Builders of farm and construction machines need to spread and close two levers that face each other. Sometimes both must move, and sometimes only one. They ask for a double-acting hydraulic cylinder with a rod out of each end, each rod moving on its own, so that the pair gives three repeatable lengths. The levers' pins are not always parallel.

The cylinder works outdoors in mud and rain, on mineral oil at −20 to 80 °C. The machine's valve has three lines and can trap oil in any of them. It can also carry relief valves at settings that we name. A workshop must be able to renew the seals with hand tools.

| Item | Target or limit |
|---|---|
| Volume | 2,000 a year |
| Works cost | €120 at most |
| Circuit pressure | 207 bar |
| Proof pressure | 310 bar, no leak or lasting set |
| Push, each rod | at least 37 kN |
| Pull, each rod | at least 27 kN |
| Stroke, each rod | at least 60 mm, with a metal stop at both ends |
| Pin centres, closed | 400 mm apart at most |
| Width across the body, square to the hose ports | 75 mm at most |
| Dry mass | 7 kg at most |
| Life | 100,000 full-load cycles |
| Lever pins (given) | 9/16 in (14.3 mm), in forks with a 30 mm gap |
| Fork room (given) | 20 mm free behind the pin centre; lugs reach 16 mm from it toward the cylinder |
| Hoses (given) | three, ISO 6149 M14x1.5, all on one side |

The designer's answer:

**What the forces ask of bore and rod**

At 207 bar, a 37 kN push needs 1,787 mm² of piston. The pull acts only on the ring round the rod, and the given pin weakens the rod's end, so I size bore and rod together.

| Option | Result | Verdict |
|---|---|---|
| Bore 44.45 mm | 1,552 mm² × 20.7 MPa = 32 kN push | Too weak |
| **Bore 50.8 mm** | 2,027 mm² gives 42.0 kN | Chosen |
| Bore 63 mm, 6.35 mm wall | 75.7 mm across | Too wide |
| Rod 25 mm | 31.8 kN on 150 mm² at the pin hole = 212 MPa | No fatigue margin |
| **Rod 27 mm** | 30.1 kN on 200 mm² = 151 MPa | Chosen |
| Rod 30 mm | Fills the 30 mm fork | No clearance |

A cross hole raises the stress at its flank about threefold. That gives roughly 450 MPa for the 27 mm rod and 640 MPa for the 25 mm one. I estimate that drilled 42CrMo4 endures about 500 MPa, still to be tested.

**One barrel, three rooms**

Two complete cylinders joined back to back would need two end caps, four ports and a tee for the third hose. One cylinder with a through rod has three ports or fewer, but moves both ends together. I choose one barrel with two opposed pistons. The centre port feeds the room between them, and each end port feeds the room round one rod.

A plain tube would let the pistons meet, so one rod's rest position would depend on the other. A centre ring gives each piston its own stop. The ring joins two identical tubes, which are short and open at both ends for honing. Its 32 mm bore takes both piston nuts, and the stems stop 6 mm apart, so the centre port stays open.

Flat stop faces would keep oil off much of each piston, which might then start at only 20 kN outward and 17 kN inward. Two crossed slots, 8 mm wide and 1.5 mm deep, therefore run across the piston's inner face and across the gland's nose. They lead oil to both edges of the metal. The area wetted at once gives 1,397 mm² × 19.0 MPa = 27 kN outward, at the centre line's setting below, and 1,056 mm² × 20.7 MPa = 22 kN inward. The slotted nose still bears on 398 mm², which is 158 MPa under 62.8 kN at proof.

Each rod travels 70 mm. Pin centres lie 361 mm apart closed, 431 mm with one rod out and 501 mm with both out. Each millimetre of stroke adds 2 mm to the closed length, so the 400 mm limit would allow 89 mm at most. A screwed-on eye would add length, cost and a joint, so the rod itself is cross-drilled. It turns freely to suit the levers' pins.

**Wall thickness**

The tube is 63.5 × 50.8 mm. Its thinnest pressurised wall is 5.35 mm, in a relieved band at the end port. Mean hoop stress there at proof is 31 × 52.8 / (2 × 5.35) = 153 MPa. A 9.5 mm wall would add about 1.6 kg and break the mass limit.

**Keeping the gland in, and getting it out**

A flange bolted outside the tube exceeds 75 mm. A screwed gland fits, but its thread stands in mud and can seize. I use a round-wire lock ring, half in a barrel groove and half against a round seat on the gland.

The gland is nowhere larger than the bore. It is pushed in 20 mm to bare the groove, the ring springs in, and the rod pulls the gland back. Its 47.6 mm neck then stands inside the 47.8 mm ring, which cannot collapse. A spiral retaining ring over the barrel's end stops the gland sliding inward. Each tube has two 5.5 mm holes. The ring is fitted with one end under one of them, where a punch lifts it for service.

At 42 kN the ring presses on 189 mm² of gland, 222 MPa. At proof, with the piston on its outer stop, it is 62.8 kN and 333 MPa, against 379 MPa yield for 80-55-06 iron.

**Ports that stay open and do not cut seals**

The gland's 40 mm nose spans the 7 mm oil hole and leaves a 5.4 mm ring of oil round it. At full stroke the piston seal stops 5 mm short of the port's ramp. The oil hole opens into the 52.8 mm band, so the gland's seals never touch its edge on the way in. All ramps in the bore are at 20 degrees.

**Clamping the piston**

The piston sits between the rod shoulder and an M16x1.5 locknut. At 150 N m the nut gives about 50 kN, above the 37.5 kN of oil on the piston. The shoulder bears on 269 mm², so at 207 bar preload plus push is at most 87.5 kN / 269 = 325 MPa. At proof, with the rod held by an outside load, it could be 106 kN / 269 = 395 MPa. The gland's iron would yield at that, so the piston is of 100-70-03 iron, which yields at 483 MPa but is harder to turn.

**Materials and processes at 2,000 a year**

The cost aim favours stock tube and bar over forgings, chromed bar over plating our own rods, and catalogue seals.

| Piece | Material | Process | What it asks of the shape |
|---|---|---|---|
| Barrel tube | S355 | Turn, drill, hone | Open ends, seal ramps, weld bevel |
| Centre ring | S355 | Turn, drill | Spigots that align the tubes and back the welds |
| Port boss | S355 | Turn, mill saddle, drill; tap after welding | Weldable steel |
| Rod | 42CrMo4 chromed bar | Turn, cross-drill | Rounded thread relief, lead-in |
| Piston | Ductile iron bar, 100-70-03 | Turn, mill slots | Grooves that a tool can reach, slots straight across |
| Gland | Ductile iron bar, 80-55-06 | Turn, mill slots | The same |
| Lock ring | Spring steel wire | Bend, coat | Gap wide enough to squeeze |

Bought parts are the locknuts, retaining rings, port plugs, NBR O-rings and backup rings, polyurethane piston seals, U-cups and wipers, and split nylon wear rings. NBR and polyurethane suit the oil and its temperature without dearer fluorocarbon.

**Order of assembly**

1. Weld an end boss to each tube, then drill, groove and hone it, so that weld distortion is cut away.
2. Push the tubes onto the centre ring with the ports in line, and MIG weld both girth seams. Dress the seat and weld on the centre boss. Tap the ports and wash.
3. Dress the glands and pistons with their seals. Slide each gland on from the stem end, because the pin hole would cut its seals. Fit piston and nut.
4. Push each rod assembly in, with its gland 20 mm too deep. Fit the lock ring, pull the gland back, then fit the neck's wear ring and the retaining ring.
5. Proof test, drain, plug and paint.

**Check against the brief**

| Target | Verdict |
|---|---|
| Push and pull | Push to be tested in travel: 42.0 kN at 207 bar, but 38.5 kN at the centre line's setting below, which leaves 1.5 kN for seal friction. Pull met in travel: 30.1 kN against 27, with 3.1 kN over for seal friction. Off the stops, even with the slots, they may start at 27 and 22 kN, which is too little, until oil also enters between the faces; both stop faces must be turned coarse to let it in, then tested |
| Volume | Turning from bar and tube suits 2,000 a year; shop capacity still to be checked |
| Circuit pressure | Met by the sums if the valve relieves the rod ports at 289 bar and the locknut is tightened further, as below; the seals are rated 345 bar |
| Stroke and stops | Met: 70 mm against 60, metal at both ends |
| Pin centres | Met: 361 mm against 400 |
| Width | Met: 64.9 mm over the weld caps, against 75 |
| Mass | Met: about 4.7 kg steel + 1.2 kg iron + 0.2 kg small parts = 6.1 kg, against 7 |
| Pins and forks | Met: 14.5 mm hole for the 14.3 mm pin, 27 mm rod in the 30 mm gap, 14.5 mm from pin centre to tip where 20 is free, 4 mm from lug to wiper |
| Hoses | Met: three ports in one row |
| Proof, 310 bar | To be tested with the pistons on their stops, where the sums stay below yield; the oil hole's edge is higher locally. To be tested also with the rod held by an outside load, where the piston's shoulder could reach 431 MPa at the higher torque below, against 483 MPa yield |
| Life, weather, oil temperature | To be tested |
| Seal service | Hand tools by design; to be tested |
| Works cost | Not costed; pieces, welding and assembly must be priced against €120 before release. Identical halves, stock bar and bought seals serve it |

**Weak spots still open**

- The valve must relieve each rod port at 289 bar or less. With the centre at full circuit pressure, a blocked rod port would reach 207 × 42.0 / 30.1 = 289 bar, and a held rod might creep. A 30 kN pull on top would make it 496 bar, above the seals' 345 bar, and load the gland's seat to its yield. To keep a held rod still, I give the centre line its own relief, set at 190 bar: the push is then 38.5 kN, and a blocked rod port sees 190 × 42.0 / 30.1 = 265 bar, which its relief must hold. At most 24 bar is left, so a pull above 3.5 kN still makes the held rod creep. The buyers must say how hard a lever can pull then; if it is more, the bore must grow, so that less pressure does the pushing.
- A pull that just opens the relief is 42 kN, or 210 MPa at the pin hole. That may happen occasionally, not every cycle. Oil that gets under the shoulder then puts 1,814 mm² × 28.9 MPa = 52 kN on the nut, just above its preload. The torque must therefore rise to about 180 N m, for 60 kN; the shoulder then sees 116 kN / 269 = 431 MPa at proof, below 483.
- Fully out, the rod is held over about 56 mm and its pin overhangs the gland's front land by 98 mm. The levers must not push it sideways. Turning frees the rod only about its own axis, and a pin out of square to that has 0.2 mm of play. I must ask the buyers how far their pins tilt; beyond the play, the hole must widen toward both ends.
- The centre boss's weld crosses both girth seams. Its fatigue strength has to be worked out, and the seams moved apart if it is too low.

**What I do next**

Both steps, and the weak spots above, hold up the cylinder's release.

1. Measure each piston's starting force at both stops, and proof it with the rod held.
2. Give the valve's builder the centre setting, measure the push in travel at it, and test that a held rod stays put while the other pushes.

design.py (build123d, millimetres) builds the pieces and their assembly, and ends with product, the parts list, where each made piece names the folder of its shop programs. Its other words: bodies: what moves as one, the first standing still; joins: how the copies of a body hold; joints: a tree, each at 0 in the pose drawn; holds_by: the pair that keeps a setting, or hand, or load; flexible: thin and springy; stops: copies that meet at the end of a range; order: each copy with the way it comes from, and how far; show: about six seconds of the product at work; stands: false if it is held, hung or bolted down; comes_out: pulls right out; part_of: the larger machine; in_place: wound, tied or threaded where it sits; yearly: how many are made in a year; spec: the ratings, loads, sizes and flows of such a product.

FILE: design.py
"""Back-to-back welded hydraulic cylinder: two opposed pistons, three ports, 207 bar."""
from math import cos, pi, radians, sin, tan

from build123d import *


BAR = 207  # circuit pressure; a relief in the machine's valve limits the centre line to 190
STROKE = 70  # each rod

# Barrel; places along it count from the centre port
BARREL_D, BARREL_END, PORT_PITCH = 63.5, 156, 125
BORE = 50.8
SEAM = 10  # centre port to each girth weld
BEVEL_ANGLE, ROOT_FACE = 30, 1  # weld preparation
LEAD_D, LEAD_ANGLE = 52.8, 20  # seal lead-ins; this diameter clears the free piston seal
OIL_HOLE_D, BAND_W = 7, 8  # the oil hole opens into a relieved band, so no seal meets its edge
KNOCK_D, KNOCK_ANGLE, LOCK_DEPTH = 5.5, 80, 12  # knock-out holes over the lock ring, each side of the port
LOCK_WIRE, LOCK_ARC, LOCK_TIP = 3, 332, 0.8  # the ends are bevelled for a pick
LOCK_OVERHANG = 15  # degrees that one end of the ring reaches past a knock-out hole, so that a punch lifts it
LOCK_FLAT = 1  # floor of the lock groove, between its round outer flank and its ramp
SPIGOT_L, SPIGOT_D, RING_BORE = 8, BORE - 0.05, 32
EDGE = 0.5
GIRTH_W, GIRTH_CROWN = 11, 0.7  # cap of a girth weld
FILLET_TOE, FILLET_RISE = 6.5, 4.5  # legs of a boss weld

# Ports: ISO 6149-1 (SAE J2244) M14x1.5, with ISO 6149-4 plugs
BOSS_D, BOSS_TOP, BOSS_EDGE = 27, 51, 1  # the top counts from the barrel's axis
PORT_THREAD, PORT_LEAD, PORT_DEPTH = 14, 1.5, 13.5
CONE_D, CONE_DEPTH, CONE_ANGLE = 15.8, 2.4, 15  # O-ring seat
PLUG_AF, PLUG_HEAD = 19, 8
PLUG_L, PLUG_NECK_D, PLUG_NECK_L = 11, 11.7, 3
PLUG_TURNS = (-18, 0, 10)

# Rod
ROD_D, ROD_OUT, ROD_CHAMFER = 27, 39, 1.5  # 1-1/16 in chromed bar
PIN_HOLE_D, PIN_FROM_TIP, PIN_SINK_D = 14.5, 14.5, 20  # for a 9/16 in pin; the countersink breaks the edge all round
ROD_TURNS = (5, 75)  # left and right pin holes, from upright
STEM_D, STEM_LEAD, STEM_L = 16, 1.5, 45  # M16x1.5
PISTON_BORE, STEM_FIT = 16.5, 0.04  # the bore passes freely over the thread
RELIEF_AT, RELIEF_D, RELIEF_R, STEM_ROOT_R = 17, 13.7, 8, 0.5  # the thread runs out into one shallow arc
ROD_LEAD_L, ROD_LEAD_H = 2.5, 0.7  # lead-in for the gland's seals

# Piston; places count from the face toward the centre ring
PISTON_D, PISTON_L, PISTON_CHAMFER = 50.4, 30, 0.6
RECESS_D, RECESS_L = 36, 7  # room for the nut and its socket
NUT_AF, NUT_HEX, NUT_L = 24, 14.8, 19.1  # ISO 10512 nylon-insert nut
NUT_TORQUE = 150  # N m, oiled: about 50 kN of preload, against 37.5 kN of oil on the piston

# Gland; places count from the nose that stops the piston
GLAND_L, GLAND_BORE, GLAND_FIT = 41.5, 27.1, 0.08
NOSE_D, NOSE_L = 40, 10.5
NECK_D = 47.6  # 1-7/8 in; it stands inside the lock ring, with play, and keeps it in its groove
SEAT_ANGLE = 25  # the cone from the neck to the round seat, too steep to wedge in the lock ring
PUSH_IN = 20  # the gland is pushed this far down the bore to bare the lock ring
RETAINER_D, RETAINER_W = 54.5, 1.6
DRAIN_TURN = 180  # the splits of the rings on the neck look down, so that water runs out

# Grooves: floor diameter, start, width
WEAR_GROOVE = (NECK_D, 4, 9.8)  # 2 x 1/16 x 3/8 in wear ring
SEAL_GROOVE = (41.3, 18, 7.2)  # 2 x 3/16 in piston seal
STEM_GROOVE = (19.7, 21, 2.8)
STATIC_GROOVE = (46.6, 14.8, 4.45)  # AS568-133 with one backup ring
CUP_GROOVE, CUP_L = (33.35, 24, 6.9), 6.35  # 1-1/16 x 1-5/16 x 1/4 in U-cup
WIPER_GROOVE, WIPER_LIP_D = (36.5, 34.5, 4.75), 33.2  # housing of a 1-1/16 in type D snap-in wiper
RETAINER_GROOVE = (44.9, 38.1, 1.75)  # heavy spiral retaining ring for a 1-7/8 in shaft
BACKUP_W, SPLIT_ARC = 1.3, 355
SLOT_W, SLOT_DEPTH = 8, 1.5  # crossed slots that lead oil between the stop faces
WEAR_FIT, SEAL_PLAY, SEAL_SQUEEZE = 0.12, 0.15, 0.7
PLUG_O, STEM_O, GLAND_O = (11.3, 2.2), (16, 2), (45.69, 2.62)  # bore, cord

# Worked out
BARREL_R = BARREL_D / 2
TUBE_L = BARREL_END - SEAM
ROOT_R = BORE / 2 + ROOT_FACE
BEVEL_L = (BARREL_R - ROOT_R) * tan(radians(BEVEL_ANGLE))
LEAD_RUN = 0.5 / tan(radians(LEAD_ANGLE))  # length of a lead-in for each mm of diameter
LEAD_L = (LEAD_D - BORE) * LEAD_RUN
PORT_DRILL = PORT_THREAD - PORT_LEAD
CONE_FOOT_D = CONE_D - 2 * CONE_DEPTH * tan(radians(CONE_ANGLE))
PISTON_AT = SEAM + SPIGOT_L
SHOULDER_AT = PISTON_AT + PISTON_L
GLAND_AT = SHOULDER_AT + STROKE
LOCK_AT = BARREL_END - LOCK_DEPTH
ROD_L = BARREL_END + ROD_OUT - SHOULDER_AT
GLAND_D = BORE - GLAND_FIT
LOCK_Z = LOCK_AT - GLAND_AT
SEAT_D = BORE - LOCK_WIRE * cos(radians(SEAT_ANGLE))
SEAT_Z = LOCK_Z - LOCK_WIRE / 2 * sin(radians(SEAT_ANGLE))
NECK_Z = SEAT_Z + (SEAT_D - NECK_D) / 2 / tan(radians(SEAT_ANGLE))
LOCK_TURN = KNOCK_ANGLE - LOCK_OVERHANG - (360 - LOCK_ARC) / 2
SIDES = (-1, 1)
ON_BASE = (Align.CENTER, Align.CENTER, Align.MIN)


def cut_groove(groove, from_d):
    """Takes a groove out of the half section being sketched."""
    floor_d, start, width = groove
    with Locations(((floor_d + from_d) / 4, start + width / 2)):
        Rectangle(abs(floor_d - from_d) / 2, width, mode=Mode.SUBTRACT)


def cut_slots():
    """Mills two crossed slots into the stop face, at the origin of the part being made."""
    for turn in (0, 90):
        Box(BORE, SLOT_W, 2 * SLOT_DEPTH, rotation=(0, 0, turn), mode=Mode.SUBTRACT)


def make_barrel_tube():
    """Stands on its weld end; the port looks along +x. Seals enter the bore by ramps: at the mouth, the lock groove and the port's band."""
    bore, lead, floor = BORE / 2, LEAD_D / 2, (BORE + LOCK_WIRE) / 2
    port, lock, band = PORT_PITCH - SEAM, LOCK_AT - SEAM, BAND_W / 2
    with BuildPart() as tube:
        with BuildSketch(Plane.XZ):
            Polygon((bore + EDGE, 0), (ROOT_R, 0), (BARREL_R, BEVEL_L), (BARREL_R, TUBE_L - EDGE), (BARREL_R - EDGE, TUBE_L),
                    (lead, TUBE_L), (bore, TUBE_L - LEAD_L), (bore, EDGE), align=None)
            Polygon((bore, port - band - LEAD_L), (lead, port - band), (lead, port + band), (bore, port + band + LEAD_L),
                    align=None, mode=Mode.SUBTRACT)
            Polygon((bore, lock - LOCK_FLAT - LOCK_WIRE * LEAD_RUN), (floor, lock - LOCK_FLAT), (floor, lock), (bore, lock),
                    align=None, mode=Mode.SUBTRACT)
            with Locations((bore, lock)):
                Circle(LOCK_WIRE / 2, mode=Mode.SUBTRACT)
        revolve(axis=Axis.Z)
        with Locations((0, 0, port)):
            Cylinder(OIL_HOLE_D / 2, BARREL_D, rotation=(0, 90, 0), align=ON_BASE, mode=Mode.SUBTRACT)
        with Locations(*[Location((0, 0, lock), side * KNOCK_ANGLE) for side in SIDES]):
            Cylinder(KNOCK_D / 2, BARREL_D, rotation=(0, 90, 0), align=ON_BASE, mode=Mode.SUBTRACT)
    return tube.part


def make_centre_ring():
    """Its spigots line up the tubes, back the welds and stop the pistons."""
    bore, spigot = RING_BORE / 2, SPIGOT_D / 2
    with BuildPart() as ring:
        with BuildSketch(Plane.XZ):
            Polygon((bore, 0), (BARREL_R, 0), (BARREL_R, SEAM - BEVEL_L), (ROOT_R, SEAM), (spigot, SEAM),
                    (spigot, PISTON_AT - EDGE), (spigot - EDGE, PISTON_AT), (bore + EDGE, PISTON_AT), (bore, PISTON_AT - EDGE), align=None)
            mirror(about=Plane.XZ)
        revolve(axis=Axis.Z)
        Cylinder(OIL_HOLE_D / 2, BARREL_D, rotation=(0, 90, 0), align=ON_BASE, mode=Mode.SUBTRACT)
    return ring.part


def make_port_boss():
    """The origin is the middle of the port's face; the saddle lies along x."""
    outside, thread, drill = BOSS_D / 2, PORT_THREAD / 2, PORT_DRILL / 2
    with BuildPart() as boss:
        with BuildSketch(Plane.XZ):
            Polygon((drill, -BOSS_TOP), (outside, -BOSS_TOP), (outside, -BOSS_EDGE), (outside - BOSS_EDGE, 0), (CONE_D / 2, 0),
                    (CONE_FOOT_D / 2, -CONE_DEPTH), (thread, thread - CONE_FOOT_D / 2 - CONE_DEPTH),
                    (thread, -PORT_DEPTH), (drill, -PORT_DEPTH), align=None)
        revolve(axis=Axis.Z)
        with Locations((0, 0, -BOSS_TOP)):
            Cylinder(BARREL_R, 2 * BOSS_D, rotation=(0, 90, 0), mode=Mode.SUBTRACT)
    return boss.part


def make_boss_weld():
    """MIG fillet round a boss; the origin is on the barrel's axis."""
    with BuildPart() as bead:
        Cylinder(BARREL_R, 2 * BOSS_D, rotation=(0, 90, 0))
        Cylinder(BOSS_D / 2, BOSS_TOP, align=ON_BASE)
        unwelded = bead.part
        wall = bead.faces().filter_by(GeomType.CYLINDER).sort_by(Axis.Z)[-1]
        chamfer(wall.edges().filter_by(GeomType.BSPLINE), FILLET_RISE, FILLET_TOE, reference=wall)
        add(unwelded, mode=Mode.SUBTRACT)
    return bead.part


def make_girth_weld():
    """MIG butt weld that fills the vee; its cap is dressed flush where the centre boss sits."""
    toe = GIRTH_W / 2
    with BuildPart() as seat:
        Cylinder(BOSS_D / 2 + FILLET_TOE, BOSS_TOP, rotation=(0, 90, 0), align=ON_BASE)
        Cylinder(BARREL_R, BARREL_D, mode=Mode.SUBTRACT)
    with BuildPart() as bead:
        with BuildSketch(Plane.XZ):
            with BuildLine():
                Polyline((BARREL_R, -toe), (BARREL_R, -BEVEL_L), (ROOT_R, 0), (BARREL_R, BEVEL_L), (BARREL_R, toe))
                ThreePointArc((BARREL_R, toe), (BARREL_R + GIRTH_CROWN, 0), (BARREL_R, -toe))
            make_face()
        revolve(axis=Axis.Z)
        with Locations((0, 0, -SEAM)):
            add(seat.part, mode=Mode.SUBTRACT)
    return bead.part


def make_rod():
    """The origin is the shoulder that the piston bears on; the pin hole lies along x."""
    rod, stem, plain = ROD_D / 2, STEM_D / 2, (PISTON_BORE - STEM_FIT) / 2
    with BuildPart() as part:
        with BuildSketch(Plane.XZ) as section:
            Polygon((0, -STEM_L), (stem - STEM_LEAD, -STEM_L), (stem, STEM_LEAD - STEM_L), (stem, -RELIEF_AT), (plain, -RELIEF_AT),
                    (plain, 0), (rod - ROD_LEAD_H, 0), (rod, ROD_LEAD_L), (rod, ROD_L - ROD_CHAMFER),
                    (rod - ROD_CHAMFER, ROD_L), (0, ROD_L), align=None)
            fillet(section.vertices().sort_by_distance((plain, 0, 0))[0], STEM_ROOT_R)
            with Locations((RELIEF_D / 2 + RELIEF_R, -RELIEF_AT)):
                Circle(RELIEF_R, mode=Mode.SUBTRACT)
        revolve(axis=Axis.Z)
        with Locations(*[Plane((side * rod, 0, ROD_L - PIN_FROM_TIP), z_dir=(side, 0, 0)) for side in (1, -1)]):
            CounterSinkHole(PIN_HOLE_D / 2, PIN_SINK_D / 2, counter_sink_angle=90)
    return part.part


def make_piston():
    outside, bore, recess, c = PISTON_D / 2, PISTON_BORE / 2, RECESS_D / 2, PISTON_CHAMFER
    with BuildPart() as piston:
        with BuildSketch(Plane.XZ):
            Polygon((recess + EDGE, 0), (outside - c, 0), (outside, c), (outside, PISTON_L - c), (outside - c, PISTON_L),
                    (bore + c, PISTON_L), (bore, PISTON_L - c), (bore, RECESS_L + EDGE), (bore + EDGE, RECESS_L),
                    (recess, RECESS_L), (recess, EDGE), align=None)
            cut_groove(WEAR_GROOVE, PISTON_D)
            cut_groove(SEAL_GROOVE, PISTON_D)
            cut_groove(STEM_GROOVE, PISTON_BORE)
        revolve(axis=Axis.Z)
        cut_slots()
    return piston.part


def make_gland():
    """Nowhere larger than the bore, so it can be pushed in clear of the lock ring. The nose leaves the port open; the round seat bears on the ring."""
    bore, nose, body, neck = GLAND_BORE / 2, NOSE_D / 2, GLAND_D / 2, NECK_D / 2
    lip, wiper_z = WIPER_LIP_D / 2, WIPER_GROOVE[1]
    with BuildPart() as gland:
        with BuildSketch(Plane.XZ):
            Polygon((bore + EDGE, 0), (nose - EDGE, 0), (nose, EDGE), (nose, NOSE_L), (body - EDGE, NOSE_L), (body, NOSE_L + EDGE),
                    (body, SEAT_Z), (SEAT_D / 2, SEAT_Z), (neck, NECK_Z), (neck, GLAND_L - EDGE),
                    (neck - EDGE, GLAND_L), (lip, GLAND_L), (lip, wiper_z), (bore, wiper_z), (bore, EDGE), align=None)
            with Locations((BORE / 2, LOCK_Z)):
                Circle(LOCK_WIRE / 2, mode=Mode.SUBTRACT)
            cut_groove(STATIC_GROOVE, GLAND_D)
            cut_groove(RETAINER_GROOVE, NECK_D)
            cut_groove(CUP_GROOVE, GLAND_BORE)
            cut_groove(WIPER_GROOVE, GLAND_BORE)
        revolve(axis=Axis.Z)
        cut_slots()
    return gland.part


def make_lock_ring():
    """Round-wire C-ring as it sits, half in the groove; the gap lies toward +x."""
    with BuildPart() as ring:
        with BuildSketch(Plane.XZ.rotated((0, 0, 180 - LOCK_ARC / 2))):
            with Locations((BORE / 2, 0)):
                Circle(LOCK_WIRE / 2)
        revolve(axis=Axis.Z, revolution_arc=LOCK_ARC)
        chamfer(ring.faces().filter_by(GeomType.PLANE).edges(), LOCK_TIP)
    return ring.part


def make_retaining_ring():
    """Holds the gland out against the lock ring, and covers the barrel's mouth."""
    floor_d = RETAINER_GROOVE[0]
    with BuildPart() as ring:
        with BuildSketch(Plane.XZ):
            with Locations((floor_d / 2, 0)):
                Rectangle((RETAINER_D - floor_d) / 2, RETAINER_W, align=Align.MIN)
        revolve(axis=Axis.Z, revolution_arc=SPLIT_ARC)
    return ring.part


def make_port_plug():
    with BuildPart() as plug:
        with BuildSketch():
            RegularPolygon(PLUG_AF / 2, 6, major_radius=False)
        extrude(amount=PLUG_HEAD)
        Cone(PLUG_AF / 2 + PLUG_HEAD / tan(radians(30)), PLUG_AF / 2, PLUG_HEAD, align=ON_BASE, mode=Mode.INTERSECT)
        with Locations((0, 0, -PLUG_L)):
            Cylinder(PLUG_NECK_D / 2, PLUG_L, align=ON_BASE)
            Cylinder(PORT_THREAD / 2, PLUG_L - PLUG_NECK_L, align=ON_BASE)
    return plug.part


def make_locknut():
    with BuildPart() as nut:
        with BuildSketch():
            RegularPolygon(NUT_AF / 2, 6, major_radius=False)
        extrude(amount=NUT_HEX)
        Cylinder(NUT_AF / 2 - 1, NUT_L, align=ON_BASE)
        Hole(STEM_D / 2)
    return nut.part


def make_o_ring(bore, cord):
    with BuildPart() as ring:
        Torus((bore + cord) / 2, cord / 2)
    return ring.part


def make_backup_ring():
    with BuildPart() as ring:
        Cylinder(BORE / 2, BACKUP_W, align=ON_BASE)
        Hole(STATIC_GROOVE[0] / 2)
    return ring.part


def make_wear_ring():
    """Split. One guides each piston; another centres each gland's neck and fills the gap round it."""
    floor_d, _, width = WEAR_GROOVE
    with BuildPart() as ring:
        with BuildSketch(Plane.XZ):
            with Locations((floor_d / 2, SEAL_PLAY)):
                Rectangle((BORE - floor_d - WEAR_FIT) / 2, width - 2 * SEAL_PLAY, align=Align.MIN)
        revolve(axis=Axis.Z, revolution_arc=SPLIT_ARC)
    return ring.part


def make_piston_seal():
    """Double-acting; the crown is drawn free, so it presses on the bore."""
    floor_d, _, width = SEAL_GROOVE
    floor, side, low, high = floor_d / 2, PISTON_D / 2 - 3 * EDGE, 4 * SEAL_PLAY, width - 4 * SEAL_PLAY
    with BuildPart() as seal:
        with BuildSketch(Plane.XZ):
            with BuildLine():
                Polyline((side, high), (floor, high), (floor, low), (side, low))
                ThreePointArc((side, low), (BORE / 2 + SEAL_SQUEEZE, width / 2), (side, high))
            make_face()
        revolve(axis=Axis.Z)
    return seal.part


def make_rod_seal():
    """U-cup with its lips toward the oil, drawn free."""
    floor_d, _, width = CUP_GROOVE
    rod, floor, lip, tip = ROD_D / 2, floor_d / 2, SEAL_SQUEEZE / 2, width - CUP_L
    middle = (rod + floor) / 2
    with BuildPart() as cup:
        with BuildSketch(Plane.XZ):
            Polygon((rod, width), (rod, width / 2), (rod - lip, 2 * tip), (rod + lip, tip), (middle - tip, tip), (middle, width / 2),
                    (middle + tip, tip), (floor - lip, tip), (floor + lip, 2 * tip), (floor, width / 2), (floor, width), align=None)
        revolve(axis=Axis.Z)
    return cup.part


def make_wiper():
    """The heel snaps into the groove; the lip leans outward onto the rod."""
    floor_d, start, width = WIPER_GROOVE
    heel, tip, neck, floor = GLAND_BORE / 2 + EDGE, ROD_D / 2 - SEAL_SQUEEZE / 2, WIPER_LIP_D / 2 - SEAL_PLAY, floor_d / 2
    top = GLAND_L - start + 1
    with BuildPart() as wiper:
        with BuildSketch(Plane.XZ):
            Polygon((heel, 0), (floor, 0), (floor, width), (neck, width), (neck, top - 1), (tip + EDGE, top), (tip, top), (heel, width), align=None)
        revolve(axis=Axis.Z)
    return wiper.part


def along(side, distance, turn=0):
    """A place on the barrel's axis: z points out of the left (-1) or right (1) end, x upward."""
    return Plane((side * distance, 0, AXIS_Z), x_dir=(0, 0, 1), z_dir=(side, 0, 0)).location * Rot(0, 0, turn)


AXIS_Z = BARREL_R + GIRTH_CROWN
PORTS = (-PORT_PITCH, 0, PORT_PITCH)
PORT_Z = AXIS_Z + BOSS_TOP
BACKUP_AT = GLAND_AT + STATIC_GROOVE[1] + STATIC_GROOVE[2] - BACKUP_W
GLAND_O_AT = (GLAND_AT + STATIC_GROOVE[1] + BACKUP_AT) / 2
STEM_O_AT = PISTON_AT + STEM_GROOVE[1] + STEM_GROOVE[2] / 2

if __name__ == "__main__":
    assembly = Compound(children=[
        along(1, 0) * make_centre_ring(),  # Centre ring-1
        *[along(s, SEAM) * make_barrel_tube() for s in SIDES],  # Barrel tube
        *[along(s, SEAM) * make_girth_weld() for s in SIDES],  # Girth weld
        *[Location((x, 0, PORT_Z)) * make_port_boss() for x in PORTS],  # Port boss
        *[Location((x, 0, AXIS_Z)) * make_boss_weld() for x in PORTS],  # Boss weld
        *[Location((x, 0, PORT_Z), a) * make_port_plug() for x, a in zip(PORTS, PLUG_TURNS)],  # Port plug
        *[Location((x, 0, PORT_Z - CONE_DEPTH / 2)) * make_o_ring(*PLUG_O) for x in PORTS],  # Plug O-ring
        *[along(s, GLAND_AT) * make_gland() for s in SIDES],  # Gland
        *[along(s, LOCK_AT, s * LOCK_TURN) * make_lock_ring() for s in SIDES],  # Lock ring
        *[along(s, GLAND_AT + RETAINER_GROOVE[1], DRAIN_TURN) * make_retaining_ring() for s in SIDES],  # Retaining ring
        *[along(s, BACKUP_AT) * make_backup_ring() for s in SIDES],  # Backup ring
        *[along(s, GLAND_O_AT) * make_o_ring(*GLAND_O) for s in SIDES],  # Gland O-ring
        *[along(s, GLAND_AT + CUP_GROOVE[1]) * make_rod_seal() for s in SIDES],  # Rod seal
        *[along(s, GLAND_AT + WIPER_GROOVE[1]) * make_wiper() for s in SIDES],  # Wiper
        *[along(s, SHOULDER_AT, -s * a) * make_rod() for s, a in zip(SIDES, ROD_TURNS)],  # Rod
        *[along(s, PISTON_AT) * make_piston() for s in SIDES],  # Piston
        *[along(s, PISTON_AT + WEAR_GROOVE[1]) * make_wear_ring() for s in SIDES],  # Wear ring
        *[along(s, BARREL_END - WEAR_GROOVE[2], DRAIN_TURN) * make_wear_ring() for s in SIDES],  # Wear ring
        *[along(s, PISTON_AT + SEAL_GROOVE[1]) * make_piston_seal() for s in SIDES],  # Piston seal
        *[along(s, STEM_O_AT) * make_o_ring(*STEM_O) for s in SIDES],  # Stem O-ring
        *[along(s, PISTON_AT + RECESS_L) * Rot(180, 0, 0) * make_locknut() for s in SIDES],  # Locknut
    ])

HALVES = ((1, -1, "left rod"), (2, 1, "right rod"))
UP, RED = [0, 0, 1], "#8e2318 paint"
PORT_NAMES = ((1, "left plug"), (2, "centre plug"), (3, "right plug"))
PIN_AT = BARREL_END + ROD_OUT - PIN_FROM_TIP

ANNULUS_R = (BORE + NOSE_D) / 4
PUSH, PULL = (round(BAR / 10 * pi / 4 * (BORE ** 2 - d ** 2), -2) for d in (0, ROD_D))  # newtons
# Round a rod whose port is blocked, were the centre at full circuit pressure. A pulling load would add to it:
# the machine's valve has a relief on each rod port, set no higher than this
TRAPPED_BAR = round(BAR * PUSH / PULL)


def put(copy, way, travel):
    return {"put": [copy], "from": way, "travel": travel}


def weld_boss(n):
    return [put(f"Port boss-{n}", UP, 20), {"put": [f"Boss weld-{n}"], "in_place": "poured"}]  # laid by the torch

def rod_assembly(n, side):
    """Gland and piston are dressed with their seals, go onto the rod from its stem, and enter the barrel together."""
    out, inward = [side, 0, 0], [-side, 0, 0]
    return [
        {"group": f"gland {n}", "steps": [
            {"put": [f"Gland-{n}"]}, put(f"Rod seal-{n}", out, 20), put(f"Wiper-{n}", out, 10),
            put(f"Backup ring-{n}", inward, 25), put(f"Gland O-ring-{n}", inward, 25)]},
        {"group": f"piston {n}", "steps": [
            {"put": [f"Piston-{n}"]}, put(f"Stem O-ring-{n}", out, 15), put(f"Piston seal-{n}", out, 20),
            put(f"Wear ring-{n}", inward, 20)]},
        {"group": f"rod {n}", "steps": [
            {"put": [f"Rod-{n}"]}, put(f"@gland {n}", inward, 160), put(f"@piston {n}", inward, 50), put(f"Locknut-{n}", inward, 30)]},
        put(f"@rod {n}", out, 160),
        # With the gland pushed in, the greased lock ring is squeezed into the bare bore and springs into its groove; the rod then pulls the gland onto it
        {**put(f"Lock ring-{n}", out, 55),
         "aside": {f"{piece}-{n}": [-side * PUSH_IN, 0, 0] for piece in ("Gland", "Rod seal", "Wiper", "Backup ring", "Gland O-ring")}},
        put(f"Wear ring-{n + 2}", out, 55), put(f"Retaining ring-{n}", out, 45)]


product = {
    "name": "Back-to-back hydraulic cylinder",
    "yearly": 2000,
    "pieces": {
        "Centre ring": {"folder": "centre_ring", "material": "structural steel S355", "finish": RED},
        "Barrel tube": {"folder": "barrel_tube", "material": "structural steel S355", "finish": RED, "inside": "steel"},
        "Port boss": {"folder": "port_boss", "material": "structural steel S355", "finish": RED},
        "Rod": {"folder": "rod", "material": "alloy steel 42CrMo4", "finish": RED},  # painted at the eye, bare chrome where it runs; one colour
        # The piston is of grade 100-70-03 bar and the gland of 80-55-06, both named as plain ductile iron
        "Piston": {"folder": "piston", "material": "ductile iron", "finish": "cast iron"},
        "Gland": {"folder": "gland", "material": "ductile iron", "finish": RED},  # painted on its outer face only; one colour
        "Lock ring": {"folder": "lock_ring", "material": "spring steel", "finish": "zinc steel"},
        "Retaining ring": {"bought": "spiral retaining ring, external, heavy duty, 1-7/8 in", "material": "spring steel", "finish": RED, "flexible": True},
        "Girth weld": {"bought": "MIG filler wire ER70S-6, deposited in the vee", "material": "structural steel S355", "finish": RED},
        "Boss weld": {"bought": "MIG filler wire ER70S-6, deposited as a fillet", "material": "structural steel S355", "finish": RED},
        "Port plug": {"bought": "hexagon port plug ISO 6149-4 M14x1.5", "material": "cold-heading steel C10C", "finish": RED,
                      "threads": [{"male": True, "d": PORT_THREAD, "pitch": PORT_LEAD, "from": [0, 0, -PLUG_NECK_L], "to": [0, 0, -PLUG_L]}]},
        "Plug O-ring": {"bought": "ORING {}x{}".format(*PLUG_O), "material": "rubber NBR"},
        "Stem O-ring": {"bought": "ORING {}x{}".format(*STEM_O), "material": "rubber NBR"},
        "Gland O-ring": {"bought": "ORING {}x{}".format(*GLAND_O), "material": "rubber NBR"},
        "Backup ring": {"bought": "backup ring 8-133, NBR 90", "material": "rubber NBR", "finish": "black rubber"},
        "Rod seal": {"bought": "polyurethane rod U-cup 1-1/16 x 1-5/16 x 1/4 in, 345 bar", "material": "TPU", "finish": "blue plastic"},
        "Wiper": {"bought": "polyurethane snap-in rod wiper, type D, 1-1/16 in", "material": "TPU", "finish": "black rubber"},
        "Piston seal": {"bought": "polyurethane double-acting piston seal 2 x 1-5/8 in, 345 bar", "material": "TPU", "finish": "blue plastic"},
        "Wear ring": {"bought": "split wear ring 2 x 1/16 x 3/8 in", "material": "PA6-GF30", "finish": "black plastic", "flexible": True},
        "Locknut": {"bought": f"nylon-insert nut ISO 10512 M{STEM_D}x{STEM_LEAD}, class 8, tightened to {NUT_TORQUE} N m",
                    "material": "bolt steel 23MnB4", "finish": "zinc steel",
                    "threads": [{"male": False, "d": STEM_D, "pitch": STEM_LEAD, "from": [0, 0, 0], "to": [0, 0, NUT_L]}]},
    },
    "bodies": {"barrel": [],
               **{body: [f"{piece}-{n}" for piece in ("Rod", "Piston", "Wear ring", "Piston seal", "Stem O-ring", "Locknut")] for n, _, body in HALVES},
               **{body: [f"Port plug-{n}", f"Plug O-ring-{n}"] for n, body in PORT_NAMES}},
    # All welds are MIG
    "joins": [*[[f"Barrel tube-{n}", "Centre ring-1", "weld"] for n in (1, 2)],
              *[[f"Girth weld-{n}", side, "weld"] for n in (1, 2) for side in (f"Barrel tube-{n}", "Centre ring-1")],
              *[[*pair, "weld"] for n, seat in enumerate(("Barrel tube-1", "Centre ring-1", "Barrel tube-2"), 1)
                for pair in ((f"Port boss-{n}", seat), (f"Boss weld-{n}", f"Port boss-{n}"), (f"Boss weld-{n}", seat))],
              *[[f"Lock ring-{n}", f"Barrel tube-{n}", "snap"] for n in (1, 2)],
              *[[f"Retaining ring-{n}", f"Gland-{n}", "snap"] for n in (1, 2)]],
    # Oil moves the rods, and oil trapped by the machine's valve holds them
    "joints": [*[{"name": body, "type": "turn-slide", "on": "barrel", "moves": body, "at": [s * GLAND_AT, 0, AXIS_Z], "axis": [s, 0, 0],
                  "range": [0, STROKE], "holds_by": "load"} for _, s, body in HALVES],
               # The plugs come out for the hoses
               *[{"name": body, "type": "screw", "on": "barrel", "moves": body, "at": [x, 0, PORT_Z], "axis": UP, "pitch": PORT_LEAD,
                  "range": [0, 360 * PLUG_L / PORT_LEAD], "comes_out": True} for (_, body), x in zip(PORT_NAMES, PORTS)]],
    "stops": [{"joint": f"{body}.slide", "at": at, "between": [f"Piston-{n}", stop]}
              for n, _, body in HALVES for at, stop in ((0, "Centre ring-1"), (STROKE, f"Gland-{n}"))],
    "order": [
        # Each end boss is welded on first; its tube is then grooved and honed while both ends are open
        *[{"group": f"half {n}", "steps": [{"put": [f"Barrel tube-{n}"]}, *weld_boss(boss)]} for n, boss in ((1, 1), (2, 3))],
        {"put": ["Centre ring-1"]},
        *[put(f"@half {n}", [s, 0, 0], 20) for n, s, _ in HALVES],
        {"put": ["Girth weld-1", "Girth weld-2"], "in_place": "poured"},  # laid by the torch
        *weld_boss(2),
        *rod_assembly(1, -1), *rod_assembly(2, 1),
        *[step for n in (1, 2, 3) for step in (
            {"group": f"plug {n}", "steps": [{"put": [f"Port plug-{n}"]}, put(f"Plug O-ring-{n}", [0, 0, -1], 15)]}, put(f"@plug {n}", UP, 20))]],
    "show": [{"move": {"left rod.slide": STROKE, "right rod.slide": STROKE}, "seconds": 2.5},
             {"move": {"left rod.slide": 0}, "seconds": 1.75},
             {"move": {"right rod.slide": 0}, "seconds": 1.75}],
    "stands": False,
    "part_of": "farm machine",  # it hangs on the machine's two pins
    "spec": {
        "size": [2 * (BARREL_END + ROD_OUT), None, None],
        "mates": [[f"Port boss-{n}", f"M{PORT_THREAD}x{PORT_LEAD}"] for n in (1, 2, 3)],
        "loads": [*[{"in": f"Barrel tube-{n}", "bar": TRAPPED_BAR} for n in (1, 2)],
                  {"on": "Rod-2", "newtons": PULL, "way": [1, 0, 0], "at": [PIN_AT, 0, AXIS_Z]},
                  {"on": "Rod-1", "newtons": PUSH, "way": [1, 0, 0], "at": [-PIN_AT, 0, AXIS_Z]}],
        "flows": [{"of": "hydraulic oil", "bar": BAR, "in": [x, 0, AXIS_Z + BARREL_R + 2], "out": [x, 0, AXIS_Z + r], "bore": 5}
                  for x, r in zip(PORTS, (ANNULUS_R, 0, ANNULUS_R))]},
}
